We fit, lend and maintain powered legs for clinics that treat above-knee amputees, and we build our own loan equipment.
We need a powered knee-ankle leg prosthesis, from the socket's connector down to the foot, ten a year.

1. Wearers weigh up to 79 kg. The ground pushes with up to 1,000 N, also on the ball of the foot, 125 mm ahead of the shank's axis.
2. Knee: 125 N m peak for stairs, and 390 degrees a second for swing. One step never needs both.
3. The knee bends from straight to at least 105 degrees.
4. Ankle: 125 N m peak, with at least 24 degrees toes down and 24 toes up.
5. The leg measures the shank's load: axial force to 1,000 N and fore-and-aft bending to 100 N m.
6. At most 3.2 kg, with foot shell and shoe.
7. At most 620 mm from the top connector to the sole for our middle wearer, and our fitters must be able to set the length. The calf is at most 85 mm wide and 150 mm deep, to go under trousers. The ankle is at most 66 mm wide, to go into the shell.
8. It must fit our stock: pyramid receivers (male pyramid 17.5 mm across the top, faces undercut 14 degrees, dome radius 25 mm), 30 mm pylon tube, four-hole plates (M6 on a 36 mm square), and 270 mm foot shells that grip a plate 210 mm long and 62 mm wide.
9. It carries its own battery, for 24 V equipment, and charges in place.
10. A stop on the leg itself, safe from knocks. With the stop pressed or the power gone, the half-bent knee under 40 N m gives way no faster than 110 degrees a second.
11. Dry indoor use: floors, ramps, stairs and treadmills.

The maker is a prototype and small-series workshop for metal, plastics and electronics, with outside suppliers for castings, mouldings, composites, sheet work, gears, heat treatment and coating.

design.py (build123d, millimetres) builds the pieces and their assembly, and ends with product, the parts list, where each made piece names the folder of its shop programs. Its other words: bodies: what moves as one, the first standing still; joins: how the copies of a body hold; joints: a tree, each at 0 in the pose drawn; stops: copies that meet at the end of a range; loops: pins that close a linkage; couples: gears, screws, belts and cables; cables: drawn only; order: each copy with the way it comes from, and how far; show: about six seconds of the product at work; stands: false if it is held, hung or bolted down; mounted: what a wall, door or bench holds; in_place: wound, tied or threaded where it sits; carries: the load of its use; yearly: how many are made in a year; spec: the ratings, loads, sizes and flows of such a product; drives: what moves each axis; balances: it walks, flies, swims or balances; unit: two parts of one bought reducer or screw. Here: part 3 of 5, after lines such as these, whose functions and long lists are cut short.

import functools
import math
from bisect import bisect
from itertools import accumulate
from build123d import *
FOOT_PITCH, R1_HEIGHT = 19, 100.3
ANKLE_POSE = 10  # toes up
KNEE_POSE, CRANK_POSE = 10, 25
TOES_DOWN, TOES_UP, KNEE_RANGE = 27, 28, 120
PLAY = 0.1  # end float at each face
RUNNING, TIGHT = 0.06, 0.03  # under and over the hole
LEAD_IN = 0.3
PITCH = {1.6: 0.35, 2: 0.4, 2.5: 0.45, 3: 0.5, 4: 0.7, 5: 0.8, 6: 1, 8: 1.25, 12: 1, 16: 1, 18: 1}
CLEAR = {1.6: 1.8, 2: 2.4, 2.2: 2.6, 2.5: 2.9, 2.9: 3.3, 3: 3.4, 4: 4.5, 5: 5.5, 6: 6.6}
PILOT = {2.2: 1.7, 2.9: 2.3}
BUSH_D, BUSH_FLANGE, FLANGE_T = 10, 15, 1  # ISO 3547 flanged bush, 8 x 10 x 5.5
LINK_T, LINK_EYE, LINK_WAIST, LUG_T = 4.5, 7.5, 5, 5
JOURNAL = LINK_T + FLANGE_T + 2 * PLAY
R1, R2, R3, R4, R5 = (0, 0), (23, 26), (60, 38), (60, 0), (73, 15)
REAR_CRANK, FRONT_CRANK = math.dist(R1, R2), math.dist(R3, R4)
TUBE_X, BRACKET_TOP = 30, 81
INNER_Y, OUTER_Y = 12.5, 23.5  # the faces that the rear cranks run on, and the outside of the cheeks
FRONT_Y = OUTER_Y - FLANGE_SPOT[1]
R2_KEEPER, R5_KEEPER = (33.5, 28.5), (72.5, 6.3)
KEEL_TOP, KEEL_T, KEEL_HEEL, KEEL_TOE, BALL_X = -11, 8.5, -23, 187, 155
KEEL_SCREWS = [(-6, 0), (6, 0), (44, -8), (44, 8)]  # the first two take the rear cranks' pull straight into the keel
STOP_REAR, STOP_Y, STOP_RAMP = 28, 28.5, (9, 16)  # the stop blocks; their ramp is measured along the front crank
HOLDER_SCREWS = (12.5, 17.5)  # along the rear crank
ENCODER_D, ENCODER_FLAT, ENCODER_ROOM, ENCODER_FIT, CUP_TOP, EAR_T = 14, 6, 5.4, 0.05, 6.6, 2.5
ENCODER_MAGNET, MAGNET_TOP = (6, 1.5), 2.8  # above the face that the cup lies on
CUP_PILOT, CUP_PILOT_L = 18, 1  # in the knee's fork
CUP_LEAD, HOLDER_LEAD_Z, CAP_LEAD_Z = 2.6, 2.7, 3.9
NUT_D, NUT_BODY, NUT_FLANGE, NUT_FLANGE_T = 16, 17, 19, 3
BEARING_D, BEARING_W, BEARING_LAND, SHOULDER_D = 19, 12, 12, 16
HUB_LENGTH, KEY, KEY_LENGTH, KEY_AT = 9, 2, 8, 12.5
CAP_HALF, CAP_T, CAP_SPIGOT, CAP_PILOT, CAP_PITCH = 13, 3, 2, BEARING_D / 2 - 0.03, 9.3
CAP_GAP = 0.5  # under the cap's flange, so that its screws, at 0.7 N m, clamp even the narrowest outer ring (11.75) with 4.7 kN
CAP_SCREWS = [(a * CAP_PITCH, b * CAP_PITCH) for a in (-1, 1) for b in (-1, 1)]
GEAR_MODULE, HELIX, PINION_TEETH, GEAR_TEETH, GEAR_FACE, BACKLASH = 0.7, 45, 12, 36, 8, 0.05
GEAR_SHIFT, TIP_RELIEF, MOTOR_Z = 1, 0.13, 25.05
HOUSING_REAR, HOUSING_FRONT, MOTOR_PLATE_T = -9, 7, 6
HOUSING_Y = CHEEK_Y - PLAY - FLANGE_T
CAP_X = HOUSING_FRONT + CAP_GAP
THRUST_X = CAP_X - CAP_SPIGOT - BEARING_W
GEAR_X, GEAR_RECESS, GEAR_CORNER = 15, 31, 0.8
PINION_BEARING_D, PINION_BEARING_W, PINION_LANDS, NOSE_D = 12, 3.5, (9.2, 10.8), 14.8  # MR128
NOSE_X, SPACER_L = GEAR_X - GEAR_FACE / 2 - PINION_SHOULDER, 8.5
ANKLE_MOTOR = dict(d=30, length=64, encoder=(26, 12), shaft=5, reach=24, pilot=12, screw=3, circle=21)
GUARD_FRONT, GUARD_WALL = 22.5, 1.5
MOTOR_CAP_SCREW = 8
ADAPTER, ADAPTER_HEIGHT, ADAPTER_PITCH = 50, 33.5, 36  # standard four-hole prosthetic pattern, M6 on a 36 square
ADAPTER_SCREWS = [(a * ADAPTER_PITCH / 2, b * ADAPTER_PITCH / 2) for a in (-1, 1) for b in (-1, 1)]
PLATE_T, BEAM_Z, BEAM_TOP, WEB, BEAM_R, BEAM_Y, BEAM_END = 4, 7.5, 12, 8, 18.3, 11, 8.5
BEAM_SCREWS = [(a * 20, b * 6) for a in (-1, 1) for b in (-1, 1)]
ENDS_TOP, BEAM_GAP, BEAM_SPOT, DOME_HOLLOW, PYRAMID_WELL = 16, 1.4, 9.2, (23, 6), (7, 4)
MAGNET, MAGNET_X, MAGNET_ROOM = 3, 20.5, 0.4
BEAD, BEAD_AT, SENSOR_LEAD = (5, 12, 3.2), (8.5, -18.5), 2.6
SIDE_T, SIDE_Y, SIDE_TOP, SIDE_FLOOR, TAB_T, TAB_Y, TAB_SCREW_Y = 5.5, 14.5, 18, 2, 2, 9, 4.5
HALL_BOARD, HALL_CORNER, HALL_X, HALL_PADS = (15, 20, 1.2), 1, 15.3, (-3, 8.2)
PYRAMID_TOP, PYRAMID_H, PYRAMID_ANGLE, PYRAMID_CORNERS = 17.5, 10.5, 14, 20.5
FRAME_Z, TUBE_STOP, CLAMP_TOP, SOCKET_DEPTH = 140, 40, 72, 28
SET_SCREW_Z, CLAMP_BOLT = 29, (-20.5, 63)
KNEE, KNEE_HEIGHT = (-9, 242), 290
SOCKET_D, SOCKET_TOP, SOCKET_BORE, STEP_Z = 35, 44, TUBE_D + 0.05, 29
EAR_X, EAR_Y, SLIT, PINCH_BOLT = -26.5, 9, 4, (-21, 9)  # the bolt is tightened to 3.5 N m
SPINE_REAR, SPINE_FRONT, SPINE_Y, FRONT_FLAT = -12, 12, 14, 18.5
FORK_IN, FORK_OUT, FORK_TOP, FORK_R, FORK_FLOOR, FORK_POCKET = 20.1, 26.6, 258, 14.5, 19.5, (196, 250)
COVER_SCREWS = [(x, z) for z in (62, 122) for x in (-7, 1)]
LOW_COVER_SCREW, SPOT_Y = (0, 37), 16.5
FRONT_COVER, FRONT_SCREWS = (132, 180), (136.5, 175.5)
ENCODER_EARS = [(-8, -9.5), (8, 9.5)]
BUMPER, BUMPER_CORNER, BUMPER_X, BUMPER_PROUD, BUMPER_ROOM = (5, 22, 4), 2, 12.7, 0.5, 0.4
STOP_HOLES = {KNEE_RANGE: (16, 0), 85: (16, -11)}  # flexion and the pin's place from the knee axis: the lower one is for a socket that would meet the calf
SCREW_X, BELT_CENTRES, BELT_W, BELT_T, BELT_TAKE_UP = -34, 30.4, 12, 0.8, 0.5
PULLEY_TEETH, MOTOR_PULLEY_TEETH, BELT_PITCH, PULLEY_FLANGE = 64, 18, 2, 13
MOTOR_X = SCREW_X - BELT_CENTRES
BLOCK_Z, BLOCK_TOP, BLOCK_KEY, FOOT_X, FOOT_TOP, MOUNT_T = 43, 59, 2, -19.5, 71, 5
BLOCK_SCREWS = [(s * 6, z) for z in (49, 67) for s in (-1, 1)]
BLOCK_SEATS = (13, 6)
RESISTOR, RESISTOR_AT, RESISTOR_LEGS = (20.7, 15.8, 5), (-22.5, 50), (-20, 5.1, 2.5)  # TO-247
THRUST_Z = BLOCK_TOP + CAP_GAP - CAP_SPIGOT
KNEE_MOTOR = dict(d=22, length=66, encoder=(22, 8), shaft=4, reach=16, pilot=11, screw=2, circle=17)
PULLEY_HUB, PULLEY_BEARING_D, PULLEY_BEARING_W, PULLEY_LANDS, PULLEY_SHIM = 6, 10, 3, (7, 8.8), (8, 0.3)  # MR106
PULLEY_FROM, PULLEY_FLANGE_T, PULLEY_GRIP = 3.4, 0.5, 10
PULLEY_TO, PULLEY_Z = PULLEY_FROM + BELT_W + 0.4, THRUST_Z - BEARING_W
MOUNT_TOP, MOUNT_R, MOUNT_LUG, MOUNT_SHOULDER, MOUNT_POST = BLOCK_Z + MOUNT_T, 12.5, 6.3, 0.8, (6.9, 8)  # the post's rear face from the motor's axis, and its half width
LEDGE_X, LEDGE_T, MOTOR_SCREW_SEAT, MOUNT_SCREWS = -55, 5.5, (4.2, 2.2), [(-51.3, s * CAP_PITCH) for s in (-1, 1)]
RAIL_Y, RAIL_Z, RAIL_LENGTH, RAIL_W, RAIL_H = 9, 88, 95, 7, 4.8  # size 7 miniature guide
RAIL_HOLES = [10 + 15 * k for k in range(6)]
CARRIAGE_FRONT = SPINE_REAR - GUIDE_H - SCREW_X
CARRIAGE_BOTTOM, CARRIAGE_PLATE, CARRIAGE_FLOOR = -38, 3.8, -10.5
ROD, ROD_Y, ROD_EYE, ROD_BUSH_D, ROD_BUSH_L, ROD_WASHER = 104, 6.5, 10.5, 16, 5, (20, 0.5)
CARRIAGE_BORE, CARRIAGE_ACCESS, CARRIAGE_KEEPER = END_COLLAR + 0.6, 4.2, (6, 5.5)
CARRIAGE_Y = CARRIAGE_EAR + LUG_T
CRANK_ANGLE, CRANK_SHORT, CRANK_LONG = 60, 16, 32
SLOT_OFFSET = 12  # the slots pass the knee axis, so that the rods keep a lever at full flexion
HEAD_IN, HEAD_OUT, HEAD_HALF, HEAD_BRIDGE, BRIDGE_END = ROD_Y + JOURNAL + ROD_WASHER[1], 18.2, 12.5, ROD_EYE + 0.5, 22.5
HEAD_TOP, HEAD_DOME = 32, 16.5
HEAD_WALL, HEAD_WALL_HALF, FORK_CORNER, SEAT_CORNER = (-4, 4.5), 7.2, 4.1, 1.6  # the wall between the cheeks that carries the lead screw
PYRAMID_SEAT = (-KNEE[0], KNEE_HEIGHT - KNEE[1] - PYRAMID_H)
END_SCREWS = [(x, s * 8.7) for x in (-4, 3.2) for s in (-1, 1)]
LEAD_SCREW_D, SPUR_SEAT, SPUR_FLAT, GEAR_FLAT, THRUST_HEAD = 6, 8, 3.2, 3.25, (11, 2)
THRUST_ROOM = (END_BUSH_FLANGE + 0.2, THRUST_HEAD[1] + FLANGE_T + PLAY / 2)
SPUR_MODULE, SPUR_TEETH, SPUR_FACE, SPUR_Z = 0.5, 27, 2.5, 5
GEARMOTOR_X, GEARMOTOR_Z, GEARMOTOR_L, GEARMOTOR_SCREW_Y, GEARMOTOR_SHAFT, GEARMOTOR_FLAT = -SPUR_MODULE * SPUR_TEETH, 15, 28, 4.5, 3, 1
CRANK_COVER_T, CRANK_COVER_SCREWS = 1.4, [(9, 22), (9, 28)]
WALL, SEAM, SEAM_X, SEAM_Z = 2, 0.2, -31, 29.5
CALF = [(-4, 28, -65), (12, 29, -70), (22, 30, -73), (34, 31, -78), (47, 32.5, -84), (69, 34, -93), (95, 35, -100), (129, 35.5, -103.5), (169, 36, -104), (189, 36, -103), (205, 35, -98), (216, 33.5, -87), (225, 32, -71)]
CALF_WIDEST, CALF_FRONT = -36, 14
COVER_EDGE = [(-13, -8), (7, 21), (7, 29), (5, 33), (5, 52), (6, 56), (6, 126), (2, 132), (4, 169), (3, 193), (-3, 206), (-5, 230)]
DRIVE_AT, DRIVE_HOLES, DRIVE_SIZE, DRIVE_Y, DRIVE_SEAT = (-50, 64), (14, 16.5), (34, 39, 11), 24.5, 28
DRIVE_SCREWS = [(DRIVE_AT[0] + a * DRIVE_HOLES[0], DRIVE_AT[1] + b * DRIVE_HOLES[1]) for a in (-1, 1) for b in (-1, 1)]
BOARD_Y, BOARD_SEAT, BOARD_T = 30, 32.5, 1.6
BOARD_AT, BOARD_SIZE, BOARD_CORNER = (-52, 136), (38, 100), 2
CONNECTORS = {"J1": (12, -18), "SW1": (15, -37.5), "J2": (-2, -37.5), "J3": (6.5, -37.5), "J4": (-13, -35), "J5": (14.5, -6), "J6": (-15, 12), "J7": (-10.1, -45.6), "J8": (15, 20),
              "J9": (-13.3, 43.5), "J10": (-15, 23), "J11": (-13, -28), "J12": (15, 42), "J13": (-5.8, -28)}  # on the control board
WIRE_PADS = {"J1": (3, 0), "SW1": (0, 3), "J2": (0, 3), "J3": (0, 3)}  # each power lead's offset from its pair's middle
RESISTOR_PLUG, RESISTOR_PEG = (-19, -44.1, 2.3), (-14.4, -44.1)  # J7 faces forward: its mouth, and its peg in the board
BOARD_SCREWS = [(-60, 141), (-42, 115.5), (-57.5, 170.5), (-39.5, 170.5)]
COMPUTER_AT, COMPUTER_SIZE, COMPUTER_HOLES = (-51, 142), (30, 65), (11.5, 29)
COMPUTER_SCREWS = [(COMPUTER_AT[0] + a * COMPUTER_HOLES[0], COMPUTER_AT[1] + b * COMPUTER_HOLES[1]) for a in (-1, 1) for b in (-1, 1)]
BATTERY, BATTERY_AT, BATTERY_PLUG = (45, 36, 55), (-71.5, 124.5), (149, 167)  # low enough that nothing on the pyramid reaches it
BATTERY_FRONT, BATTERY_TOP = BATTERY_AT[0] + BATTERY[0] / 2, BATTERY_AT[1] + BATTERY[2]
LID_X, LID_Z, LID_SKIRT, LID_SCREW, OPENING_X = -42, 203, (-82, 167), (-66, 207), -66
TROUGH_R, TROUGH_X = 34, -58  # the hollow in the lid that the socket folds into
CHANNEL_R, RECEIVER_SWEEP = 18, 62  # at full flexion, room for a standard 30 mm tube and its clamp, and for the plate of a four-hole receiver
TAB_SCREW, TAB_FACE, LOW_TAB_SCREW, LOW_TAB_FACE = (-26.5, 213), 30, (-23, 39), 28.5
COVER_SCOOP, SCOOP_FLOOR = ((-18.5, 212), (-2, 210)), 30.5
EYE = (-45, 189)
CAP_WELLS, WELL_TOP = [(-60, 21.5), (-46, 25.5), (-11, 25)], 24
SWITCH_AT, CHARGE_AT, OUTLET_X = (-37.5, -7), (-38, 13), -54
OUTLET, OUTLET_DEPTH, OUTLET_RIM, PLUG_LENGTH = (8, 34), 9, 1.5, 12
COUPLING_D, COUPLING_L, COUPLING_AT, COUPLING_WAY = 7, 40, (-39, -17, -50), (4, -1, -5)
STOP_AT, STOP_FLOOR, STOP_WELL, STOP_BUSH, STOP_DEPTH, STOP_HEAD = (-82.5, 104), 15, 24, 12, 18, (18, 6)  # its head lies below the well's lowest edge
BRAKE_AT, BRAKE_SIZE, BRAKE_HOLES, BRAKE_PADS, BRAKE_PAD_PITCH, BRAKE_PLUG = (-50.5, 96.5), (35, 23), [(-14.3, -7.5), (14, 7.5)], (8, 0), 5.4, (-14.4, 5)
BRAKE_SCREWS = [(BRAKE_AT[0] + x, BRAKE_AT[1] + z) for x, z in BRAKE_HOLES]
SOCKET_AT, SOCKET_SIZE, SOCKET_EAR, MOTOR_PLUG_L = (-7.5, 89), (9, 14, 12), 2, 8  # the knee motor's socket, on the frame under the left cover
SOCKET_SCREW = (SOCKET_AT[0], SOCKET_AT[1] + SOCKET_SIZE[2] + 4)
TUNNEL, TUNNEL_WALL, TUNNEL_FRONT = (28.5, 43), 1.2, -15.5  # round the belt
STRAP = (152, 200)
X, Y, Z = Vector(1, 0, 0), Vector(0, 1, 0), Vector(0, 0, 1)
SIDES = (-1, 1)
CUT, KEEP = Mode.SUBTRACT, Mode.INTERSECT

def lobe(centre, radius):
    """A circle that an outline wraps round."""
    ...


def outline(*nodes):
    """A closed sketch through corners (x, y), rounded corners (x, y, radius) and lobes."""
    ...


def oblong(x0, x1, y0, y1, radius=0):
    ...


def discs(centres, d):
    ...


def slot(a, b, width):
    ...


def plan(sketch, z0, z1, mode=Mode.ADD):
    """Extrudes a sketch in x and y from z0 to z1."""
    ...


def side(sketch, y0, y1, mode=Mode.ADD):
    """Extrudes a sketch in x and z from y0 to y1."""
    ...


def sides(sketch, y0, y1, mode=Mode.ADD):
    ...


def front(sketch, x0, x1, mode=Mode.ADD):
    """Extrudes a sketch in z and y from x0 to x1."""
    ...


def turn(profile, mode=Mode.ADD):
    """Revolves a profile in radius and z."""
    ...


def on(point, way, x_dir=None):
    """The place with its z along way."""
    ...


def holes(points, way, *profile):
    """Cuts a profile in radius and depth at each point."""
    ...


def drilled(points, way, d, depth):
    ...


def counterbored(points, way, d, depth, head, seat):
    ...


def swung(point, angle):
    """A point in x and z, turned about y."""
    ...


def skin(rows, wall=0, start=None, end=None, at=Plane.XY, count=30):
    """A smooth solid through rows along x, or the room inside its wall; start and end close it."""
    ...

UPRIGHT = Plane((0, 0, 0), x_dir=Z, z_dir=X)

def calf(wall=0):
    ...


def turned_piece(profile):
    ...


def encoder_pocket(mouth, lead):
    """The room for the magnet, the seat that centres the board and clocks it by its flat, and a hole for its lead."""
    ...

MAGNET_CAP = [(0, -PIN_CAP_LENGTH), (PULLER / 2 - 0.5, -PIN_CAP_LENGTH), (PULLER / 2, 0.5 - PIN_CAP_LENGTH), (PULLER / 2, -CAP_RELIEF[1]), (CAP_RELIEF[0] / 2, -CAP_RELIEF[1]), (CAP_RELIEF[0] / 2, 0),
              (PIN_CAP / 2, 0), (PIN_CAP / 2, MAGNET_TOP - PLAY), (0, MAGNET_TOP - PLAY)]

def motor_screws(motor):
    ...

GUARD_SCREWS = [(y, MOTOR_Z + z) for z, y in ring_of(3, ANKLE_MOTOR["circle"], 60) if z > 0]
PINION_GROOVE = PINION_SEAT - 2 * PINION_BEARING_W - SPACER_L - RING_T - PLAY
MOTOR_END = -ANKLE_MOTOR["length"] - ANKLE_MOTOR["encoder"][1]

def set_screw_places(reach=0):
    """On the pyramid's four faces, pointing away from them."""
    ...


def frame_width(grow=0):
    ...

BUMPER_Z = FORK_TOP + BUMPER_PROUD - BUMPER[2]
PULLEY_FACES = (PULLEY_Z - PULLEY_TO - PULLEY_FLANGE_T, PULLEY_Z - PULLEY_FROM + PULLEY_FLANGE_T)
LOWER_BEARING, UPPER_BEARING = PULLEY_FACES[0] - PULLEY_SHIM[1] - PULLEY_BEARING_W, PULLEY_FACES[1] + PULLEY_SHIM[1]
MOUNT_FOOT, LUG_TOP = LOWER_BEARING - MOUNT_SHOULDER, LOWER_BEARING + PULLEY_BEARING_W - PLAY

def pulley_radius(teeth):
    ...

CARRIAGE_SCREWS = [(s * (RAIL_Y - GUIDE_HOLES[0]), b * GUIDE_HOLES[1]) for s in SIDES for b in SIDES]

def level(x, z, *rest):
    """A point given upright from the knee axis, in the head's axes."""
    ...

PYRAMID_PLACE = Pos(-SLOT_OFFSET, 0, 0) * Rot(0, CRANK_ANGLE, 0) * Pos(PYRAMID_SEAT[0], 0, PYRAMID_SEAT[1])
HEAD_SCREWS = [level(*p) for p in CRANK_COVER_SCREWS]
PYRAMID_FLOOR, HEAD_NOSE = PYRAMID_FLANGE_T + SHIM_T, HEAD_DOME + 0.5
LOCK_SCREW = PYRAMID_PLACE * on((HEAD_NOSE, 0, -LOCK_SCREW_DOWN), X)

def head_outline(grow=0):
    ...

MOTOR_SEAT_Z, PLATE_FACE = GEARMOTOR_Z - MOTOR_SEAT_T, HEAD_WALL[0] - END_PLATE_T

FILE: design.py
def make_crank_cover():
    """It lies on the head's right cheek and shields the rods and the gearmotor."""
    top = HEAD_TOP - 0.7
    shape = outline(level(14, top, 3), level(14, 17.5, 3), level(6, 13, 3), level(-6, 10, 6), level(-12, -5, 3), lobe(level(-38, 23.5), 12.5), lobe((0, CRANK_LONG), HEAD_HALF), level(-6, top, 3))
    with BuildPart() as cover:  # its saddle is filled, over the end of the slot
        side(shape, -HEAD_OUT, -HEAD_IN - 0.5)
        side(head_outline(0.4), -HEAD_OUT, 0, CUT)
        side(outline((-40, 24), (-10, 24), (-10, 38), (-1, 44), (-1, 70), (-40, 70)), -HEAD_OUT, 0, KEEP)
        side(shape, -HEAD_OUT - CRANK_COVER_T, -HEAD_OUT)
        drilled([(x, -HEAD_OUT, z) for x, z in HEAD_SCREWS], -Y, CLEAR[2.5], CRANK_COVER_T)
    return cover.part


def make_left_crank_cover():
    with BuildPart() as cover:
        add(mirror(make_crank_cover(), Plane.XZ, mode=Mode.PRIVATE))
    return cover.part


def make_encoder_cap():
    """Its spigot fits the fork, in line with the knee's bushes."""
    pilot = (CUP_PILOT - ENCODER_FIT) / 2
    with BuildPart() as cap:
        plan(outline(lobe(ENCODER_EARS[0], 3.4), lobe((0, 0), 11), lobe(ENCODER_EARS[1], 3.4), lobe((0, 0), 11)), 0, CUP_TOP)
        turn([(0, 0), (pilot, 0), (pilot, LEAD_IN - CUP_PILOT_L), (pilot - LEAD_IN, -CUP_PILOT_L), (0, -CUP_PILOT_L)])
        encoder_pocket(-CUP_PILOT_L, CAP_LEAD_Z)
        counterbored([(x, y, CUP_TOP) for x, y in ENCODER_EARS], -Z, 2, CUP_TOP, 4.2, CUP_TOP - EAR_T)
    return cap.part


# ======== Covers and what they carry

def behind_edge(inset):
    return outline(*[(x - inset, z) for x, z in COVER_EDGE], (-120, COVER_EDGE[-1][1]), (-120, COVER_EDGE[0][1]))


@functools.cache
def calf_shell():
    """The hollow that the five black covers are cut from."""
    with BuildPart() as room:
        add(calf(WALL))
        side(behind_edge(WALL), -50, 50, KEEP)
    with BuildPart() as shell:
        add(calf())
        side(behind_edge(0), -50, 50, KEEP)
        add(room.part, mode=CUT)
        plan(oblong(OPENING_X, 30, -FORK_IN - 0.6, FORK_IN + 0.6, 5), 208, 230, CUT)
    return shell.part


def inside_wall(features):
    """Adds bosses and ribs, ending in the middle of the wall."""
    with BuildPart() as clipped:
        add(features.part)
        add(calf(WALL / 2), mode=KEEP)
    add(clipped.part)


def lid_room(gap):
    x, z = LID_SKIRT
    return outline((-120, z - gap), (x + gap, z - gap, 4), (x + gap, LID_Z, 4), (LID_X + gap, LID_Z), (LID_X + gap, 240), (-120, 240))


def clamp_channel(grow, mode):
    """Along the thigh's axis at full flexion, open toward the side that the thigh comes from, with a dip for the clamp's bolt."""
    thigh = at(KNEE, -KNEE_RANGE) * at(PYRAMID_SEAT)
    bolt = (thigh * at(CLAMP_BOLT) * Pos(0, 0, PYRAMID_H - ADAPTER_HEIGHT)).position
    extrude(Plane(thigh) * slot((0, 0), (60, 0), 2 * (CHANNEL_R + grow)), 100, dir=Plane(thigh).z_dir, mode=mode)
    side(discs([(bolt.X, bolt.Z)], 2 * (6.5 + grow)), -13.5 - grow, 13.5 + grow, mode)


def belt_tunnel():
    """It shuts the belt off from the leads, which pass it on both sides. It is open toward the frame."""
    (z0, z1), t = TUNNEL, TUNNEL_WALL
    wide, narrow = pulley_radius(PULLEY_TEETH) + BELT_T + 0.8, PULLEY_FLANGE / 2 + 1.2
    round_belt = lambda wall, x: outline((x, wide + wall), lobe((SCREW_X, 0), wide + wall), lobe((MOTOR_X - 2, 0), narrow + wall), lobe((SCREW_X, 0), wide + wall), (x, -wide - wall))
    under_mount = lambda wall: slot((MOTOR_X + 1, 0), (EAR_X, 0), 2 * (MOUNT_POST[1] + 1.6 + wall))
    low = MOUNT_FOOT - 0.5
    with BuildPart() as floor:
        plan(round_belt(t, TUNNEL_FRONT), z0 - t, SEAM_Z)
        plan(under_mount(t), low - t, z0)
        add(calf(WALL + 0.3), mode=KEEP)
    with BuildPart() as tunnel:
        plan(round_belt(t, TUNNEL_FRONT), SEAM_Z, z1 + t)
        add(calf(WALL / 2), mode=KEEP)
        add(floor.part)
        sides(discs([LOW_TAB_SCREW], 5), wide, LOW_TAB_FACE)
        for s in SIDES:
            drilled([(LOW_TAB_SCREW[0], s * LOW_TAB_FACE, LOW_TAB_SCREW[1])], -s * Y, PILOT[2.2], 5.7)
        plan(round_belt(0, 0), z0, z1, CUT)
        plan(slot((MOTOR_X, 0), (0, 0), 2 * CAP_HALF + 0.8), z1 - 0.4, z1 + t, CUT)
        plan(under_mount(0), low, z0, CUT)
        plan(oblong(EAR_X - 0.4, 0, -EAR_Y - 3, EAR_Y + 3), low - t, z0, CUT)
    return tunnel.part

def make_calf_cover():
    (bx, bz), (tx, tz), (lx, lz) = BATTERY_AT, TAB_SCREW, LID_SCREW
    cradle, ahead = BATTERY[1] / 2 + 0.3, BATTERY_FRONT + 0.3
    with BuildPart() as fittings:
        sides(discs(DRIVE_SCREWS, 7.6), DRIVE_Y, 40)
        side(discs(BOARD_SCREWS, 7.6), -BOARD_Y, -40)
        side(discs(COMPUTER_SCREWS + BRAKE_SCREWS, 7.6), BOARD_Y, 40)
        side(oblong(-110, ahead + 1.4, bz - WALL, LID_Z), -cradle - 1.4, cradle + 1.4)  # the battery's cradle, open at the top
        side(oblong(2 * bx - ahead, ahead, bz, LID_Z), -cradle, cradle, CUT)
        for z0, z1 in ((bz, bz + 14), (bz + 16, LID_Z)):
            side(oblong(-110, ahead, z0, z1), -cradle, cradle, CUT)
        plan(oblong(-86, -62, -11, 11, 5), bz - WALL, bz, CUT)
        sides(oblong(-86, -56, bz + 7, bz + 46, 5), cradle, cradle + WALL, CUT)
        side(discs([KNEE], 2 * RECEIVER_SWEEP), -cradle - WALL, cradle + WALL, CUT)
        plan(oblong(-110, 2 * bx - ahead, -8, 8), bz - WALL, bz + 16, CUT)  # for the battery's leads
        plan(outline((ahead, -4), lobe((EYE[0], 0), 3.2), (ahead, 4)), EYE[1] - 2, EYE[1] + 2)  # the adjuster's lead clips into this eye
        drilled([(EYE[0], 0, EYE[1] - 2)], Z, 3, 4)
        plan(oblong(EYE[0], 0, -1, 1), EYE[1] - 2, EYE[1] + 2, CUT)
        side(discs([STOP_AT], STOP_WELL + 3), STOP_FLOOR - WALL, 40)
        for x, y in [(x, s * y) for x, y in CAP_WELLS[:2] for s in SIDES]:
            plan(slot((x, y), (x, 2 * y), 8), SEAM_Z, SEAM_Z + 11)
        sides(oblong(SEAM_X - 7, SEAM_X - SEAM, tz - 4, tz + 4), TAB_FACE - 7, 40)
        sides(oblong(lx - 4, lx + 4, LID_Z - 6, LID_Z), cradle, 40)
        clamp_channel(WALL + SEAM, CUT)
    with BuildPart() as cover:
        add(calf_shell())
        inside_wall(fittings)
        side(oblong(-120, SEAM_X - SEAM, SEAM_Z, 240), -50, 50, KEEP)
        side(lid_room(0), -50, 50, CUT)
        sides(outline((SEAM_X - 2, tz - 4), lobe(TAB_SCREW, 4), (SEAM_X - 2, tz + 4)), TAB_FACE - 7, TAB_FACE)
        sides(outline((lx - 4, LID_Z - 2), lobe(LID_SCREW, 4), (lx + 4, LID_Z - 2)), TAB_FACE - 5.5, TAB_FACE)
        add(belt_tunnel())
        holes([(STOP_AT[0], 40, STOP_AT[1])], -Y, (STOP_WELL / 2, 0), (STOP_WELL / 2, 40 - STOP_FLOOR), (STOP_BUSH / 2 + 0.15, 40 - STOP_FLOOR), (STOP_BUSH / 2 + 0.15, 40 - STOP_FLOOR + WALL))
        for s, screws in ((-1, BOARD_SCREWS), (1, COMPUTER_SCREWS + BRAKE_SCREWS)):
            counterbored([(x, s * 40, z) for x, z in screws], -s * Y, 2.5, 40 - BOARD_Y, 5.2, 40 - BOARD_SEAT)
            counterbored([(x, s * 40, z) for x, z in DRIVE_SCREWS], -s * Y, 2.5, 40 - DRIVE_Y, 5.2, 40 - DRIVE_SEAT)
            drilled([(x, s * TAB_FACE, z) for x, z in (TAB_SCREW, LID_SCREW)], -s * Y, PILOT[2.2], 7)
            drilled([(x, s * y, SEAM_Z) for x, y in CAP_WELLS[:2]], Z, PILOT[2.9], 11)
        drilled([(x, -40, 151) for x, _ in BOARD_SCREWS[2:]], Y, 3, 9)
        sides(vent(), DRIVE_Y, 40, CUT)
    return cover.part


def make_battery_lid():
    """Its hollow and its channel let the thigh fold down to the stop pin. It stands on the cradle's walls, and its ribs keep the pack in. Without it the pack lifts out backward."""
    trough, cradle, back = [(LID_Z + WALL + TROUGH_R, 0)], BATTERY[1] / 2 + 0.3, BATTERY_FRONT - BATTERY[0]
    with BuildPart() as fittings:
        front(discs(trough, 2 * (TROUGH_R + WALL + 0.5)), -110, TROUGH_X)
        clamp_channel(WALL, Mode.ADD)
        sides(oblong(LID_SKIRT[0], TROUGH_X, LID_Z, LID_Z + 6), cradle, cradle + WALL)
        side(outline((back, BATTERY_TOP + 0.5), (BATTERY_AT[0], BATTERY_TOP + 0.5), (TROUGH_X, LID_Z), (back, LID_Z)), -0.8, 0.8)
        plan(oblong(-110, back - 0.3, -15, 15), BATTERY_TOP - 10, BATTERY_TOP - 8)
        side(oblong(TROUGH_X, 30, 150, 320), -40, 40, CUT)
        sides(discs([LID_SCREW], 7.6), TAB_FACE, 40)
    with BuildPart() as lid:
        add(calf_shell())
        side(lid_room(-SEAM), -50, 50, KEEP)
        inside_wall(fittings)
        front(discs(trough, 2 * TROUGH_R), -110, 0, CUT)
        clamp_channel(0, CUT)
        side(discs([KNEE], 2 * RECEIVER_SWEEP), -ADAPTER / 2 - 1, ADAPTER / 2 + 1, CUT)
        for s in SIDES:
            counterbored([(LID_SCREW[0], s * 40, LID_SCREW[1])], -s * Y, 2.2, 40 - TAB_FACE, 4.8, 40 - TAB_FACE - 1.5)
    return lid.part


def vent():
    with BuildSketch() as slots:
        with Locations(*[(DRIVE_AT[0] + 4.2 * k, DRIVE_AT[1]) for k in range(-4, 5)]):
            Rectangle(50, 1.7, rotation=-55)
        with Locations(DRIVE_AT):
            Rectangle(2 * DRIVE_HOLES[0], 2 * DRIVE_HOLES[1], mode=KEEP)
        with Locations(*DRIVE_SCREWS):
            Circle(4.8, mode=CUT)
    return slots.sketch


def make_right_cover():
    (wx, wy), (lx, lz) = CAP_WELLS[2], LOW_COVER_SCREW
    with BuildPart() as fittings:
        side(discs(COVER_SCREWS, 8.6), -SPINE_Y, -40)
        side(discs([LOW_COVER_SCREW], 7.8), -SPOT_Y, -40)
        side(discs([TAB_SCREW], 7.6), -TAB_FACE, -40)
        side(discs([LOW_TAB_SCREW], 7), -LOW_TAB_FACE, -40)
        side(slot(COVER_SCOOP[0], (-9, 210.8), 7.5), 1.5 - SCOOP_FLOOR, -40)
        plan(discs([(wx, -wy)], 8), SEAM_Z, SEAM_Z + 11)
    with BuildPart() as cover:
        add(calf_shell())
        front(frame_width(0.3), -23, 30, CUT)
        plan(discs([(0, 0)], SOCKET_D + 0.6), 0, SOCKET_TOP, CUT)
        inside_wall(fittings)
        side(oblong(SEAM_X, 30, SEAM_Z, 240), -50, -5, KEEP)
        counterbored([(x, -40, z) for x, z in COVER_SCREWS], Y, 3, 40 - SPINE_Y, 6.2, 40 - COVER_SEAT)
        counterbored([(lx, -40, lz)], Y, 3, 40 - SPOT_Y, 6, 40 - COVER_SEAT - SPOT_Y + SPINE_Y)
        for (x, z), face in ((TAB_SCREW, TAB_FACE), (LOW_TAB_SCREW, LOW_TAB_FACE)):
            counterbored([(x, -40, z)], Y, 2.2, 40 - face, 4.8, 40 - face - 1.5)
        side(slot(*COVER_SCOOP, 4.5), -SCOOP_FLOOR, -40, CUT)
        drilled([(wx, -wy, SEAM_Z)], Z, PILOT[2.9], 11)
        plan(slot((KNEE[0] - 1, -FORK_OUT), (KNEE[0] - 1, -FORK_OUT - 1.8), 2.6), CALF[-1][0] - 4, CALF[-1][0], CUT)  # for the knee encoder's lead
    return cover.part


COVER_SEAT = SPINE_Y + 11


def make_left_cover():
    with BuildPart() as cover:
        add(mirror(make_right_cover(), Plane.XZ, mode=Mode.PRIVATE))
    return cover.part


CAP_FLOOR = CALF[0][0]


def make_bottom_cap():
    wells = [(x, s * y) for x, y in CAP_WELLS for s in SIDES]
    scoop = lambda x, y, width: slot((x, y), (x, 2 * y), width)
    with BuildPart() as fittings:
        for x, y in wells:
            plan(scoop(x, y, 9), CAP_FLOOR, SEAM_Z)
    with BuildPart() as cap:
        add(calf_shell())
        inside_wall(fittings)
        side(outline((-68.5, 8), lobe((-71, 13), 2), (-69.5, 17.5)), -7, 7)  # the nose over the leads
        plan(oblong(-120, 30, -50, 50), -10, SEAM_Z, KEEP)
        plan(slot((0, 0), (30, 0), SOCKET_D + 0.6), -10, SEAM_Z, CUT)  # open forward: the cap comes off with the calf cover
        plan(oblong(EAR_X - 0.4, 0, -EAR_Y - 4, EAR_Y + 4), 0, SEAM_Z, CUT)
        for x, y in wells:
            plan(scoop(x, y, 6.2), -10, WELL_TOP, CUT)
        drilled([(x, y, WELL_TOP) for x, y in wells], Z, CLEAR[2.9], SEAM_Z - WELL_TOP)
        drilled([(PINCH_BOLT[0], -40, PINCH_BOLT[1])], Y, 9.2, 20)
        plan(oblong(SWITCH_AT[0] - 6.45, SWITCH_AT[0] + 6.45, SWITCH_AT[1] - 9.6, SWITCH_AT[1] + 9.6), -10, 0, CUT)
        plan(Pos(OUTLET_X, 0) * outlet_outline(0.1), -10, 0, CUT)
        drilled([(*CHARGE_AT, CAP_FLOOR)], Z, 8.3, WALL)
    return cap.part


def outlet_outline(grow):
    """Round the ankle's connector; its cut corner keys it."""
    x, y = OUTLET[0] / 2 + grow, OUTLET[1] / 2 + grow
    return outline((-x, -y), (x, -y), (x, y - 1.5), (x - 1.5, y), (-x, y))


def make_ankle_socket():
    """Its rim lies under z = 0, and its barbs catch over the cap's floor."""
    barb = OUTLET[0] / 2
    with BuildPart() as socket:
        plan(outlet_outline(0), 0, OUTLET_DEPTH)
        plan(outlet_outline(1.2), -OUTLET_RIM, 0)
        side(outline((-barb - 0.5, WALL), (barb + 0.5, WALL), (barb, WALL + 4), (-barb, WALL + 4)), -4, 4)
        plan(outlet_outline(-1), -OUTLET_RIM, 5, CUT)
    return socket.part


def make_ankle_plug():
    with BuildPart() as plug:
        plan(outlet_outline(TIGHT / 2 - 1), -OUTLET_RIM, 4.8)
        plan(outlet_outline(0.5), -OUTLET_RIM - PLUG_LENGTH, -OUTLET_RIM)
        side(outline((0, -12), (-5, -12), (-7, -4), (-7, -2), (0, -2)), -3, 3)  # its latch
    return plug.part


def socket_outline(grow):
    """Round the knee motor's connector; its cut corner keys it."""
    x, y = SOCKET_SIZE[0] / 2 + grow, SOCKET_SIZE[1] / 2 + grow
    return outline((-x, -y), (x, -y), (x, y - 1.5), (x - 1.5, y), (-x, y))


def make_motor_socket():
    """Its mouth is z = 0, and its ear lies on the frame."""
    x, y, length = SOCKET_SIZE[0] / 2, SOCKET_SIZE[1] / 2, SOCKET_SIZE[2]
    hole = between(SOCKET_AT, SOCKET_SCREW)
    with BuildPart() as socket:
        plan(socket_outline(0), 0, length)
        side(outline((-x, length), lobe(hole, 3), (x, length)), -y, SOCKET_EAR - y)
        side(discs([hole], CLEAR[2.5]), -y, y, CUT)
        side(outline((x, 1), (x + 0.7, 3), (x, 3)), -2, 2)  # the latch's catch
        plan(socket_outline(-1), 0, 5, CUT)
    return socket.part


def make_motor_plug():
    x = SOCKET_SIZE[0] / 2
    with BuildPart() as plug:
        plan(socket_outline(-1.05), 0, 4.8)
        plan(socket_outline(-0.2), -MOTOR_PLUG_L, 0)
        side(outline((0, -MOTOR_PLUG_L), (x + 1.7, -MOTOR_PLUG_L), (x + 1.7, 5), (x + 0.9, 5), (x + 0.1, 3), (x + 0.8, 3), (x + 0.8, 2 - MOTOR_PLUG_L), (0, 2 - MOTOR_PLUG_L)), -2, 2)  # its latch
    return plug.part


def make_sensor_coupling():
    r, neck, half = COUPLING_D / 2, SENSOR_LEAD / 2, COUPLING_L / 2
    end = [(r, 4), (r - 0.5, 4), (r - 0.5, 13), (neck + 0.7, half), (neck, half)]
    return turned_piece([*end, *[(x, -z) for x, z in reversed(end)]])


def make_front_cover():
    z0, z1 = FRONT_COVER
    with BuildPart() as cover:
        front(oblong(z0, z1, -11, 11, 4), FRONT_FLAT, FRONT_FLAT + 6.5)
        fillet(cover.faces().sort_by(Axis.X)[-1].edges(), 2.5)
        front(oblong(z0 + 9, z1 - 9, -9, 9, 2), FRONT_FLAT, FRONT_FLAT + 5, CUT)
        counterbored([(FRONT_FLAT + 6.5, 0, z) for z in FRONT_SCREWS], -X, 2.5, 6.5, 5.2, 3.5)
    return cover.part


def make_battery():
    """With its keyed plug lying on its back."""
    deep, wide, high = BATTERY
    with BuildPart() as pack:
        plan(oblong(-deep / 2, deep / 2, -wide / 2, wide / 2, 3), 0, high)
        plan(oblong(-deep / 2 - 5.2, -deep / 2, -5, 5), *[z - BATTERY_AT[1] for z in BATTERY_PLUG])
    return pack.part


def make_servo_drive():
    """Its heat plate lies on z = 0."""
    wide, high, deep = DRIVE_SIZE
    with BuildPart() as drive:
        plan(oblong(-wide / 2, wide / 2, -high / 2, high / 2, 2), 0, 6)
        plan(oblong(-wide / 2 + 2, wide / 2 - 2, -high / 2 + 2, high / 2 - 2, 1), 6, deep)
        drilled([(a * DRIVE_HOLES[0], b * DRIVE_HOLES[1], 0) for a in SIDES for b in SIDES], Z, 2.5, 5.5)
    return drive.part


BOARD_HOLES = [(BOARD_AT[0] - x, z - BOARD_AT[1]) for x, z in BOARD_SCREWS]


def make_control_board():
    wide, high = BOARD_SIZE
    with BuildPart() as board:
        plan(oblong(-wide / 2, wide / 2, -high / 2, high / 2, BOARD_CORNER), 0, BOARD_T)
        drilled([(x, y, 0) for x, y in BOARD_HOLES], Z, 2.7, BOARD_T)
        drilled([(*RESISTOR_PEG, 0)], Z, 3, BOARD_T)
        for reference, (dx, dy) in WIRE_PADS.items():
            x, y = CONNECTORS[reference]
            drilled([(x + s * dx, y + s * dy, 0) for s in SIDES], Z, 2.15, BOARD_T)
    return board.part


def make_brake_board():
    """It carries the two relays that short the knee motor's phases."""
    wide, high = BRAKE_SIZE
    with BuildPart() as board:
        plan(oblong(-wide / 2, wide / 2, -high / 2, high / 2, BOARD_CORNER), 0, BOARD_T)
        drilled([(x, y, 0) for x, y in BRAKE_HOLES], Z, 2.7, BOARD_T)
        drilled([(BRAKE_PADS[0], BRAKE_PADS[1] + k * BRAKE_PAD_PITCH, 0) for k in (-1, 0, 1)], Z, 1.75, BOARD_T)
    return board.part


def make_computer():
    wide, high = COMPUTER_SIZE
    with BuildPart() as computer:
        plan(oblong(-wide / 2, wide / 2, -high / 2, high / 2, 3), 0, BOARD_T)
        plan(oblong(-7, 7, -10, 4), BOARD_T, BOARD_T + 1.5)
        plan(oblong(-6, 6, 7, 19), BOARD_T, BOARD_T + 1.8)
        plan(oblong(9, 14, -25, 25), BOARD_T, BOARD_T + 4)
        drilled([(a * COMPUTER_HOLES[0], b * COMPUTER_HOLES[1], 0) for a in SIDES for b in SIDES], Z, 2.75, BOARD_T)
    return computer.part


def make_switch():
    with BuildPart() as switch:
        plan(oblong(-10.5, 10.5, -7.5, 7.5), 0, 2)
        plan(oblong(-9.5, 9.5, -6.35, 6.35), -11, 0)
        side(outline((-8.3, 2), (8.3, 2), (8.3, 5), (0, 3.1), (-8.3, 3.1)), -5, 5)
        for s in SIDES:
            plan(oblong(s * 3.1, s * 3.9, -2.4, 2.4), -17, -11)
    return switch.part


def make_charge_socket():
    return turned_piece([(0, -13), (3.25, -13), (3.25, -8), (4, -8), (4, 0), (5, 0), (5, 2), (2.8, 2), (2.8, -7), (0, -7)])


def make_stop_button():
    """Its bezel lies on z = 0, round its flat head."""
    r, (head, high) = STOP_BUSH / 2, STOP_HEAD
    return turned_piece([(0, -STOP_DEPTH), (r - 1, -STOP_DEPTH), (r - 1, -8), (r, -8), (r, 0), (head / 2, 0), (head / 2, high - 2), (head / 2 - 1.5, high - 2), (head / 2 - 1.5, high, 1), (0, high)])


def make_strap():
    rows = [(z, -y, y, rear, 26, (4, 3), CALF_WIDEST) for z, y, rear in CALF[6:12]]
    with BuildPart() as strap:
        add(skin(rows, -1.6, at=UPRIGHT, count=12))
        plan(oblong(-120, 40, -50, 50), *STRAP, KEEP)
        add(skin(rows, -0.1, at=UPRIGHT, count=12), mode=CUT)
    return strap.part



def at(point, angle=0):
    return Pos(point[0], 0, point[1]) * Rot(0, angle, 0)


def between(a, b):
    return (b[0] - a[0], b[1] - a[1])


def ankle_pivots(angle):
    """R2 and R3 in the foot when the shank leans forward by angle."""
    span = swung(between(R2, R3), angle)
    far = between(span, R4)
    reach = math.hypot(*far)
    rear = swung((REAR_CRANK, 0), -math.degrees(math.atan2(far[1], far[0]) + math.acos((REAR_CRANK ** 2 + reach ** 2 - FRONT_CRANK ** 2) / (2 * REAR_CRANK * reach))))
    return rear, (rear[0] + span[0], rear[1] + span[1])


def ankle_hinge(angle):
    """The turn of the rear cranks in the bracket, from the pose as drawn, that gives this angle of the shank."""
    crank = lambda a: math.degrees(math.atan2(*ankle_pivots(a)[0])) - a
    return round(crank(ANKLE_POSE) - crank(angle), 1)


def link_place(frame, a, b, face, s):
    dx, dz = between(a, b)
    return frame * on((a[0], s * (face + PLAY + FLANGE_T), a[1]), s * Y, (dx, 0, dz))


def inward(frame, point, y, x_dir=X):
    """On both sides, pointing at the middle."""
    return [frame * on((point[0], s * y, point[1]), -s * Y, x_dir) for s in SIDES]


def outward(frame, points, y, which=SIDES):
    return [frame * on((x, s * y, z), s * Y) for s in which for x, z in points]


def lifted(places, z, x=0):
    return [p * Pos(x, 0, z) for p in places]


R2_NOW, R3_NOW = ankle_pivots(ANKLE_POSE)
FOOT = at((0, R1_HEIGHT), FOOT_PITCH)
BRACKET = FOOT * at(R2_NOW, ANKLE_POSE) * at(between(R2, R1))
ACTUATOR = FOOT * at(R5, math.degrees(math.atan2(R2_NOW[1] - R5[1], R5[0] - R2_NOW[0])))
CARRIER = ACTUATOR * Pos(-math.dist(R2_NOW, R5), 0, 0)
SENSOR = BRACKET * at((TUBE_X, BRACKET_TOP))
FRAME = SENSOR * Pos(0, 0, FRAME_Z)
HEAD = FRAME * at(KNEE, -CRANK_ANGLE - KNEE_POSE) * Pos(SLOT_OFFSET, 0, 0)
CRANK_PIVOT = tuple(a + b for a, b in zip(KNEE, swung((SLOT_OFFSET, CRANK_POSE), -CRANK_ANGLE - KNEE_POSE)))
ROD_PIVOT = (SCREW_X, CRANK_PIVOT[1] - math.sqrt(ROD ** 2 - (CRANK_PIVOT[0] - SCREW_X) ** 2))
CARRIAGE = FRAME * at(ROD_PIVOT)

REAR_CRANKS = [link_place(FOOT, R1, R2_NOW, INNER_Y, s) for s in SIDES]
FRONT_CRANKS = [link_place(FOOT, *(R3_NOW, R4)[::s], FRONT_Y, s) for s in SIDES]
RODS = [link_place(FRAME, ROD_PIVOT, CRANK_PIVOT, ROD_Y, s) for s in SIDES]
ends = lambda frame, pivot, y: outward(frame, [pivot], y)
MAGNET_CAPS = [ends(FOOT, R1, INNER_Y + JOURNAL)[1], ends(FRAME, KNEE, FORK_OUT + PLAY)[0]]
PIN_CAPS = [ends(FOOT, R1, INNER_Y + JOURNAL)[0], *ends(FOOT, R4, FRONT_Y + JOURNAL), *ends(FOOT, R5_KEEPER, STOP_Y), *ends(BRACKET, R3, FRONT_Y + JOURNAL), *ends(BRACKET, R2_KEEPER, STOP_Y),
            *ends(CARRIAGE, CARRIAGE_KEEPER, CARRIAGE_Y), ends(FRAME, KNEE, FORK_OUT + PLAY)[1]]
KNEE_AXLE = inward(FRAME, KNEE, FORK_OUT + PLAY)[1]
KNEE_BUSHES = ends(FRAME, KNEE, FORK_IN)
SLIDER = HEAD * on((0, 0, CRANK_POSE), Y, Z)
SCREWS = [ACTUATOR * on((THRUST_X, 0, 0), X, Z), FRAME * on((SCREW_X, 0, THRUST_Z), -Z, -X)]
CAPS = [ACTUATOR * on((CAP_X, 0, 0), X), FRAME * Pos(SCREW_X, 0, BLOCK_TOP + CAP_GAP)]
ANKLE_STATOR, KNEE_STATOR = ACTUATOR * on((HOUSING_REAR, 0, MOTOR_Z), X, Z), FRAME * on((MOTOR_X, 0, MOUNT_TOP), -Z, -X)
ANKLE_ROTOR = ANKLE_STATOR * Rot(0, 0, 180 / PINION_TEETH)
PINION = ANKLE_ROTOR * Pos(0, 0, GEAR_X - HOUSING_REAR)
BEARING_SPACER = ACTUATOR * on((NOSE_X - PINION_BEARING_W - SPACER_L, 0, MOTOR_Z), X)
PINION_BEARINGS = [BEARING_SPACER * Pos(0, 0, z) for z in (SPACER_L, -PINION_BEARING_W)]
PULLEY_BEARINGS = [FRAME * on((MOTOR_X, 0, z), Z, -X) for z in (LOWER_BEARING, UPPER_BEARING)]
ENCODER_CUPS = [REAR_CRANKS[1] * Pos(0, 0, LINK_T), FRAME * on((KNEE[0], -FORK_OUT, KNEE[1]), -Y)]
SIDE_ELEMENTS = [SENSOR * Rot(0, 0, a) * Pos(ADAPTER / 2, 0, 0) for a in (0, 180)]
HALL_BOARDS = [SENSOR * Rot(0, 0, a) * Pos(HALL_X, 0, PLATE_T) for a in (0, 180)]
LEAD_BEAD = SENSOR * Pos(*BEAD_AT, PLATE_T)
GEARMOTOR = HEAD * on((GEARMOTOR_X, 0, GEARMOTOR_Z), -Z)
BRAKE_RESISTOR = FRAME * on((RESISTOR_AT[0], -CAP_HALF, RESISTOR_AT[1]), -Y, -Z)
ANKLE_OUTLET = FRAME * at((OUTLET_X, CAP_FLOOR))
COUPLING = FRAME * on(COUPLING_AT, COUPLING_WAY)
CONTROL_BOARD = FRAME * on((BOARD_AT[0], -BOARD_Y, BOARD_AT[1]), Y, -X)
BRAKE_BOARD, MOTOR_OUTLET = inward(FRAME, BRAKE_AT, BOARD_Y)[1], FRAME * at(SOCKET_AT) * Pos(0, SPINE_Y + SOCKET_SIZE[1] / 2, 0)
CHARGE_SOCKET, STOP_BUTTON = FRAME * on((*CHARGE_AT, CAP_FLOOR), -Z), ends(FRAME, STOP_AT, STOP_FLOOR)[1]
REAR, AHEAD, ROD_BODIES = [[f"{hand} {name}" for hand in ("right", "left")] for name in ("rear crank", "front crank", "rod")]
twice = lambda bodies: [b for b in bodies for _ in SIDES]

# Each piece: the body that carries it, or one for each copy, and its places
PARTS = {
    "Keel": ("foot", [FOOT]),
    "Foot base": ("foot", [FOOT]),
    "Keel screw": ("foot", [FOOT * on((x, y, KEEL_TOP - KEEL_T), -Z) for x, y in KEEL_SCREWS]),
    "Rear crank": (REAR, REAR_CRANKS),
    "Front crank": (AHEAD, FRONT_CRANKS),
    "Rod": (ROD_BODIES, RODS),
    "Bush": (twice(REAR + AHEAD + ["actuator"]) + ROD_BODIES, [*[p * Pos(x, 0, 0) for links, length in ((REAR_CRANKS, REAR_CRANK), (FRONT_CRANKS, FRONT_CRANK)) for p in links for x in (0, length)], *inward(ACTUATOR, (0, 0), HOUSING_Y), *RODS]),
    "Rod bush": (ROD_BODIES, [p * on((ROD, 0, LINK_T), -Z) for p in RODS]),
    "Rod washer": ("slider", lifted(RODS, LINK_T, ROD)),
    "Rear axle": ("foot", inward(FOOT, R1, INNER_Y + JOURNAL)[:1]),
    "Front axle": ("foot", inward(FOOT, R4, FRONT_Y + JOURNAL)[:1]),
    "Crank pin": ("shank", inward(BRACKET, R3, FRONT_Y + JOURNAL)),
    "Nut pin": ("shank", inward(BRACKET, R2, STOP_Y)),
    "Stub pin": ("foot", inward(FOOT, R5, STOP_Y)),
    "Carriage pin": ("carriage", inward(CARRIAGE, (0, 0), CARRIAGE_Y)),
    "Pin cap": (["foot", *twice(["foot"] * 2 + ["shank"] * 2 + ["carriage"]), "thigh"], PIN_CAPS),
    "Magnet cap": (["foot", "thigh"], MAGNET_CAPS),
    "Shank bracket": ("shank", [BRACKET]),
    "Actuator housing": ("actuator", [ACTUATOR]),
    "Bearing outer ring": (["actuator", "shank"], SCREWS),
    "Bearing inner ring": (["ankle screw", "knee screw"], SCREWS),
    "Bearing cap": (["actuator", "shank"], CAPS),
    "Bearing cap screw": (["actuator"] * 4 + ["shank"] * 4, [p * Pos(x, y, CAP_T) for p in CAPS for x, y in CAP_SCREWS]),
    "Roller screw": (["ankle screw", "knee screw"], SCREWS),
    "Roller nut": (["ankle nut", "carriage"], [CARRIER * on((-NUT_BODY / 2, 0, 0), X, Z), CARRIAGE * Pos(0, 0, CARRIAGE_BOTTOM)]),
    "Key": (["ankle screw", "knee screw"], SCREWS),
    "Lock nut": (["ankle screw", "knee screw"], lifted(SCREWS, BEARING_W + HUB_LENGTH)),
    "Nut carrier": ("ankle nut", [CARRIER]),
    "Carrier bush": ("ankle nut", inward(CARRIER, (0, 0), INNER_Y)),
    "Gear": ("ankle screw", [ACTUATOR * on((GEAR_X, 0, 0), X, Z)]),
    "Pinion": ("ankle rotor", [PINION]),
    "Pinion outer ring": ("actuator", PINION_BEARINGS),
    "Pinion inner ring": ("ankle rotor", PINION_BEARINGS),
    "Bearing spacer": ("actuator", [BEARING_SPACER]),
    "Snap ring": ("ankle rotor", lifted([PINION], PINION_GROOVE)),
    "Ankle motor stator": ("actuator", [ANKLE_STATOR]),
    "Ankle motor rotor": ("ankle rotor", [ANKLE_ROTOR]),
    "Ankle motor screw": ("actuator", [ANKLE_STATOR * Pos(x, y, MOTOR_PLATE_T - 3.2) for x, y in motor_screws(ANKLE_MOTOR)]),
    "Gear guard": ("actuator", [ACTUATOR]),
    "Guard screw": ("actuator", [ACTUATOR * on((HOUSING_REAR + MOTOR_PLATE_T + GUARD_WALL, y, z), X) for y, z in GUARD_SCREWS]),
    "Motor cap": ("actuator", [ANKLE_STATOR]),
    "Motor cap screw": ("actuator", [ANKLE_STATOR * on((0, s * MOTOR_CAP_SCREW, MOTOR_END - 2), -Z) for s in SIDES]),
    "Encoder holder": (REAR[1], ENCODER_CUPS[:1]),
    "Encoder cap": ("shank", ENCODER_CUPS[1:]),
    "Joint encoder": ([REAR[1], "shank"], ENCODER_CUPS),
    "Encoder magnet": (["foot", "thigh"], lifted(MAGNET_CAPS, MAGNET_CAP[-1][1] - ENCODER_MAGNET[1])),
    "Encoder screw": (twice([REAR[1], "shank"]), [*[ENCODER_CUPS[0] * Pos(x, 0, EAR_T) for x in HOLDER_SCREWS], *[ENCODER_CUPS[1] * Pos(x, y, EAR_T) for x, y in ENCODER_EARS]]),
    "Foot shell": ("foot", [FOOT]),
    "Shoe sole": ("foot", [FOOT]),
    "Shoe upper": ("foot", [FOOT]),
    "Adapter bottom": ("shank", [SENSOR]),
    "Adapter top": ("shank", [SENSOR]),
    "Adapter screw": ("shank", [SENSOR * Pos(x, y, PLATE_T) for x, y in ADAPTER_SCREWS]),
    "Beam screw": ("shank", [SENSOR * Pos(x, y, ENDS_TOP) for x, y in BEAM_SCREWS]),
    "Beam magnet": ("shank", [SENSOR * Rot(0, 0, a) * Pos(MAGNET_X, 0, BEAM_Z) for a in (0, 180)]),
    "Side element": ("shank", SIDE_ELEMENTS),
    "Side screw": ("shank", [p * on((0, s * TAB_SCREW_Y, PLATE_T / 2), X) for p in SIDE_ELEMENTS for s in SIDES]),
    "Hall board": ("shank", HALL_BOARDS),
    "Lead bead": ("shank", [LEAD_BEAD]),
    "Inertial unit": ("shank", [SENSOR * Pos(0, 0, BEAM_TOP)]),
    "Tube clamp": ("shank", [SENSOR]),
    "Pyramid set screw": ("shank", [SENSOR * p for p in set_screw_places(12)]),
    "Pinch bolt": ("shank", [SENSOR * on((CLAMP_BOLT[0], -8, CLAMP_BOLT[1]), -Y), FRAME * on((PINCH_BOLT[0], 0.5 - EAR_Y, PINCH_BOLT[1]), -Y)]),
    "Tube": ("shank", [SENSOR * Pos(0, 0, TUBE_STOP)]),
    "Knee frame": ("shank", [FRAME]),
    "Knee bush": ("shank", KNEE_BUSHES[:1]),
    "Left knee bush": ("shank", KNEE_BUSHES[1:]),
    "Knee pin": ("thigh", [KNEE_AXLE]),
    "Bumper": ("shank", [FRAME * at((BUMPER_X, BUMPER_Z))]),
    "Stop pin": ("shank", [FRAME * at(KNEE) * at(STOP_HOLES[KNEE_RANGE]) * on((0, 0, 0), Y)]),
    "Drive block": ("shank", [FRAME]),
    "Lower block screw": ("shank", [FRAME * on((BLOCK_SEATS[0], y, z), X) for y, z in BLOCK_SCREWS[:2]]),
    "Upper block screw": ("shank", [FRAME * on((BLOCK_SEATS[1], y, z), X) for y, z in BLOCK_SCREWS[2:]]),
    "Brake resistor": ("shank", [BRAKE_RESISTOR]),
    "Resistor screw": ("shank", lifted([BRAKE_RESISTOR], RESISTOR[2])),
    "Knee motor stator": ("shank", [KNEE_STATOR]),
    "Knee motor rotor": ("knee rotor", [KNEE_STATOR]),
    "Knee motor screw": ("shank", [KNEE_STATOR * Pos(x, y, MOUNT_T - MOTOR_SCREW_SEAT[1]) for x, y in motor_screws(KNEE_MOTOR)]),
    "Screw pulley": ("knee screw", lifted(SCREWS[1:], BEARING_W)),
    "Motor pulley": ("knee rotor", [FRAME * on((MOTOR_X, 0, PULLEY_Z), -Z, -X)]),
    "Motor mount": ("shank", [FRAME]),
    "Mount screw": ("shank", [FRAME * Pos(x, y, MOUNT_TOP + LEDGE_T) for x, y in MOUNT_SCREWS]),
    "Pulley shaft": ("knee rotor", PULLEY_BEARINGS[:1]),
    "Pulley outer ring": ("shank", PULLEY_BEARINGS),
    "Pulley inner ring": ("knee rotor", PULLEY_BEARINGS),

    "Pulley shim": ("knee rotor", [FRAME * at((MOTOR_X, z)) for z in (PULLEY_FACES[0] - PULLEY_SHIM[1], PULLEY_FACES[1])]),
    "Motor socket": ("shank", [MOTOR_OUTLET]),
    "Motor socket screw": ("shank", outward(FRAME, [SOCKET_SCREW], SPINE_Y + SOCKET_EAR, [1])),
    "Motor plug": ("shank", [MOTOR_OUTLET]),
    "Belt": ("shank", [FRAME * Pos(SCREW_X, 0, PULLEY_Z - (PULLEY_FROM + PULLEY_TO) / 2)]),
    "Guide rail": ("shank", [FRAME * Pos(SPINE_REAR, s * RAIL_Y, RAIL_Z) for s in SIDES]),
    "Rail screw": ("shank", [FRAME * on((SPINE_REAR - RAIL_H + 2.3, s * RAIL_Y, RAIL_Z + z), -X) for s in SIDES for z in RAIL_HOLES]),
    "Guide block": ("carriage", [CARRIAGE * Pos(SPINE_REAR - SCREW_X, s * RAIL_Y, 0) for s in SIDES]),
    "Carriage": ("carriage", [CARRIAGE]),
    "Carriage screw": ("carriage", [CARRIAGE * on((CARRIAGE_FRONT - CARRIAGE_PLATE, y, z), -X) for y, z in CARRIAGE_SCREWS]),
    "Knee head": ("thigh", [HEAD]),
    "Knee pyramid": ("thigh", [HEAD * PYRAMID_PLACE]),
    "Pyramid shim": ("thigh", lifted([HEAD * PYRAMID_PLACE], -PYRAMID_FLOOR)),
    "Pyramid lock screw": ("thigh", [HEAD * LOCK_SCREW]),
    "End plate": ("thigh", [HEAD]),
    "End bush": ("thigh", lifted([HEAD], HEAD_WALL[0] + THRUST_ROOM[1])),
    "End plate screw": ("thigh", [HEAD * on((x, y, PLATE_FACE), -Z) for x, y in END_SCREWS]),
    "Slider": ("slider", [SLIDER]),
    "Slider sleeve": ("slider", [SLIDER]),
    "Slide block": ("slider", [HEAD * on((0, s * HEAD_IN, CRANK_POSE), s * Y, Z) for s in SIDES]),
    "Lead screw": ("lead screw", [HEAD]),
    "Lead screw gear": ("lead screw", [HEAD * Pos(0, 0, SPUR_Z)]),
    "Gearmotor": ("thigh", [GEARMOTOR]),
    "Gearmotor shaft": ("gearmotor shaft", [GEARMOTOR]),
    "Gearmotor gear": ("gearmotor shaft", [HEAD * Pos(GEARMOTOR_X, 0, SPUR_Z)]),
    "Gearmotor screw": ("thigh", [GEARMOTOR * Pos(0, s * GEARMOTOR_SCREW_Y, 3) for s in SIDES]),
    "Crank cover": ("thigh", [HEAD]),
    "Left crank cover": ("thigh", [HEAD]),
    "Crank cover screw": ("thigh", outward(HEAD, HEAD_SCREWS, HEAD_OUT + CRANK_COVER_T)),
    "Calf cover": ("shank", [FRAME]),
    "Right cover": ("shank", [FRAME]),
    "Left cover": ("shank", [FRAME]),
    "Bottom cap": ("shank", [FRAME]),
    "Front cover": ("shank", [FRAME]),
    "Cover screw": ("shank", [p for s in SIDES for p in outward(FRAME, COVER_SCREWS, COVER_SEAT, [s]) + outward(FRAME, [LOW_COVER_SCREW], COVER_SEAT + SPOT_Y - SPINE_Y, [s])]),
    "Tab screw": ("shank", outward(FRAME, [TAB_SCREW], TAB_FACE + 1.5) + outward(FRAME, [LID_SCREW], TAB_FACE + 1.5) + outward(FRAME, [LOW_TAB_SCREW], LOW_TAB_FACE + 1.5)),
    "Bottom cap screw": ("shank", [FRAME * on((x, s * y, WELL_TOP), -Z) for x, y in CAP_WELLS for s in SIDES]),
    "Front cover screw": ("shank", [FRAME * on((FRONT_FLAT + 3, 0, z), X) for z in FRONT_SCREWS]),
    "Battery": ("shank", [FRAME * at(BATTERY_AT)]),
    "Battery lid": ("shank", [FRAME]),
    "Servo drive": ("shank", inward(FRAME, DRIVE_AT, DRIVE_Y)),
    "Drive screw": ("shank", outward(FRAME, DRIVE_SCREWS, DRIVE_SEAT)),
    "Control board": ("shank", [CONTROL_BOARD]),
    "Brake board": ("shank", [BRAKE_BOARD]),
    "Computer": ("shank", inward(FRAME, COMPUTER_AT, BOARD_Y)[1:]),
    "Board screw": ("shank", outward(FRAME, BOARD_SCREWS, BOARD_SEAT, [-1]) + outward(FRAME, COMPUTER_SCREWS + BRAKE_SCREWS, BOARD_SEAT, [1])),
    "Board nut": ("shank", outward(FRAME, BOARD_SCREWS, BOARD_Y - BOARD_T - 2, [-1]) + outward(FRAME, COMPUTER_SCREWS + BRAKE_SCREWS, BOARD_Y - BOARD_T - 2, [1])),
    "Main switch": ("shank", [FRAME * on((*SWITCH_AT, CAP_FLOOR), -Z, Y)]),
    "Charge socket": ("shank", [CHARGE_SOCKET]),
    "Charge socket nut": ("shank", [CHARGE_SOCKET * on((0, 0, -WALL), -Z)]),
    "Stop button": ("shank", [STOP_BUTTON]),
    "Stop button nut": ("shank", [STOP_BUTTON * on((0, 0, -WALL), -Z, Y)]),
    "Ankle socket": ("shank", [ANKLE_OUTLET]),
    "Ankle plug": ("shank", [ANKLE_OUTLET]),
    "Sensor coupling": ("shank", [COUPLING]),
    "Strap": ("shank", [FRAME]),
}


def copies(name, shape):
    return [place * shape for place in PARTS[name][1]]


def named(name, *numbers):
    return [f"{name}-{k}" for k in numbers or range(1, len(PARTS[name][1]) + 1)]


def point(frame, x=0, y=0, z=0):
    return [round(v, 3) for v in (frame * Pos(x, y, z)).position]


def way(frame, direction):
    return [round(v, 5) for v in (frame * Pos(direction)).position - frame.position]


def put(name, direction=Z, travel=30, numbers=(), **more):
    """Steps that bring these copies in from a direction in their own axes."""
    steps = {}
    for copy in named(name, *numbers):
        steps.setdefault(tuple(round(v, 4) + 0 for v in way(PARTS[name][1][int(copy.rpartition("-")[2]) - 1], direction)), []).append(copy)
    return [{"put": some, "from": list(source), "travel": travel, **more} for source, some in steps.items()]


def first(*some):
    return [{"put": list(some)}]


def together(some, frame, direction, travel):
    return [{"put": some, "from": way(frame, direction), "travel": travel}]


def group(name, steps, frame, direction, travel):
    return [{"group": name, "steps": steps}, *together(["@" + name], frame, direction, travel)]


def bushed(name, number, bush):
    """A crank with its two bushes, brought in from the side."""
    return group(f"{name} {number}".lower(), first(f"{name}-{number}") + put("Bush", -Z, 10, (bush, bush + 1)), PARTS[name][1][number - 1], Z, 30)


def bushed_rod(k):
    return group(f"rod {k}", first(f"Rod-{k}") + put("Bush", -Z, 10, [10 + k]) + put("Rod bush", -Z, 10, [k]), RODS[k - 1], -X, 50)


def with_nuts(name, numbers, lift=0):
    """A board with its nuts fixed on, slid into the calf cover; lift takes its solder joints over the bosses."""
    path = [way(FRAME, step) for step in (-lift * Y, 60 * X) if step.length]
    return [{"group": name.lower(), "steps": first(f"{name}-1") + put("Board nut", -Z, 10, numbers)}, {"put": ["@" + name.lower()], "path": path}]


def caps(*numbers):
    return put("Pin cap", numbers=numbers)


def thrust_bearing(k, direction):
    """The bearing of drive k, and its cap."""
    return [*together([f"Bearing outer ring-{k}", f"Bearing inner ring-{k}"], SCREWS[k - 1], direction * Z, 30), *put("Bearing cap", numbers=[k]), *put("Bearing cap screw", numbers=range(4 * k - 3, 4 * k + 1))]


def ball_bearing(name, k, direction):
    return together([f"{name} outer ring-{k}", f"{name} inner ring-{k}"], PARTS[f"{name} outer ring"][1][k - 1], direction, 30)


def keyed(k):
    return [{"put": [f"Key-{k}"], "path": [way(SCREWS[k - 1], 1.5 * X), way(SCREWS[k - 1], 30 * Z)]}]


def tapped_at(points, z, d, depth):
    return [thread(d, (x, y, z), (x, y, z + depth)) for x, y in points]


def hinge(name, base, moves, frame, axis=Y, **more):
    return {"name": name, "type": "hinge", "on": base, "moves": moves, "at": point(frame), "axis": way(frame, axis), **more}


def slide(name, base, moves, frame, axis, **more):
    return {**hinge(name, base, moves, frame, axis, **more), "type": "slide"}


def pin(bodies, frame):
    return {"between": bodies, "at": point(frame), "axis": [0, 1, 0]}


def lead_screw_turn(crank):
    return round((CRANK_POSE - crank) * 360 / PITCH[LEAD_SCREW_D], 1)


def stride(flexion, toes_up, crank, seconds):
    return {"move": {"knee": flexion - KNEE_POSE, "ankle": ankle_hinge(toes_up), "lead screw": lead_screw_turn(crank)}, "seconds": seconds}
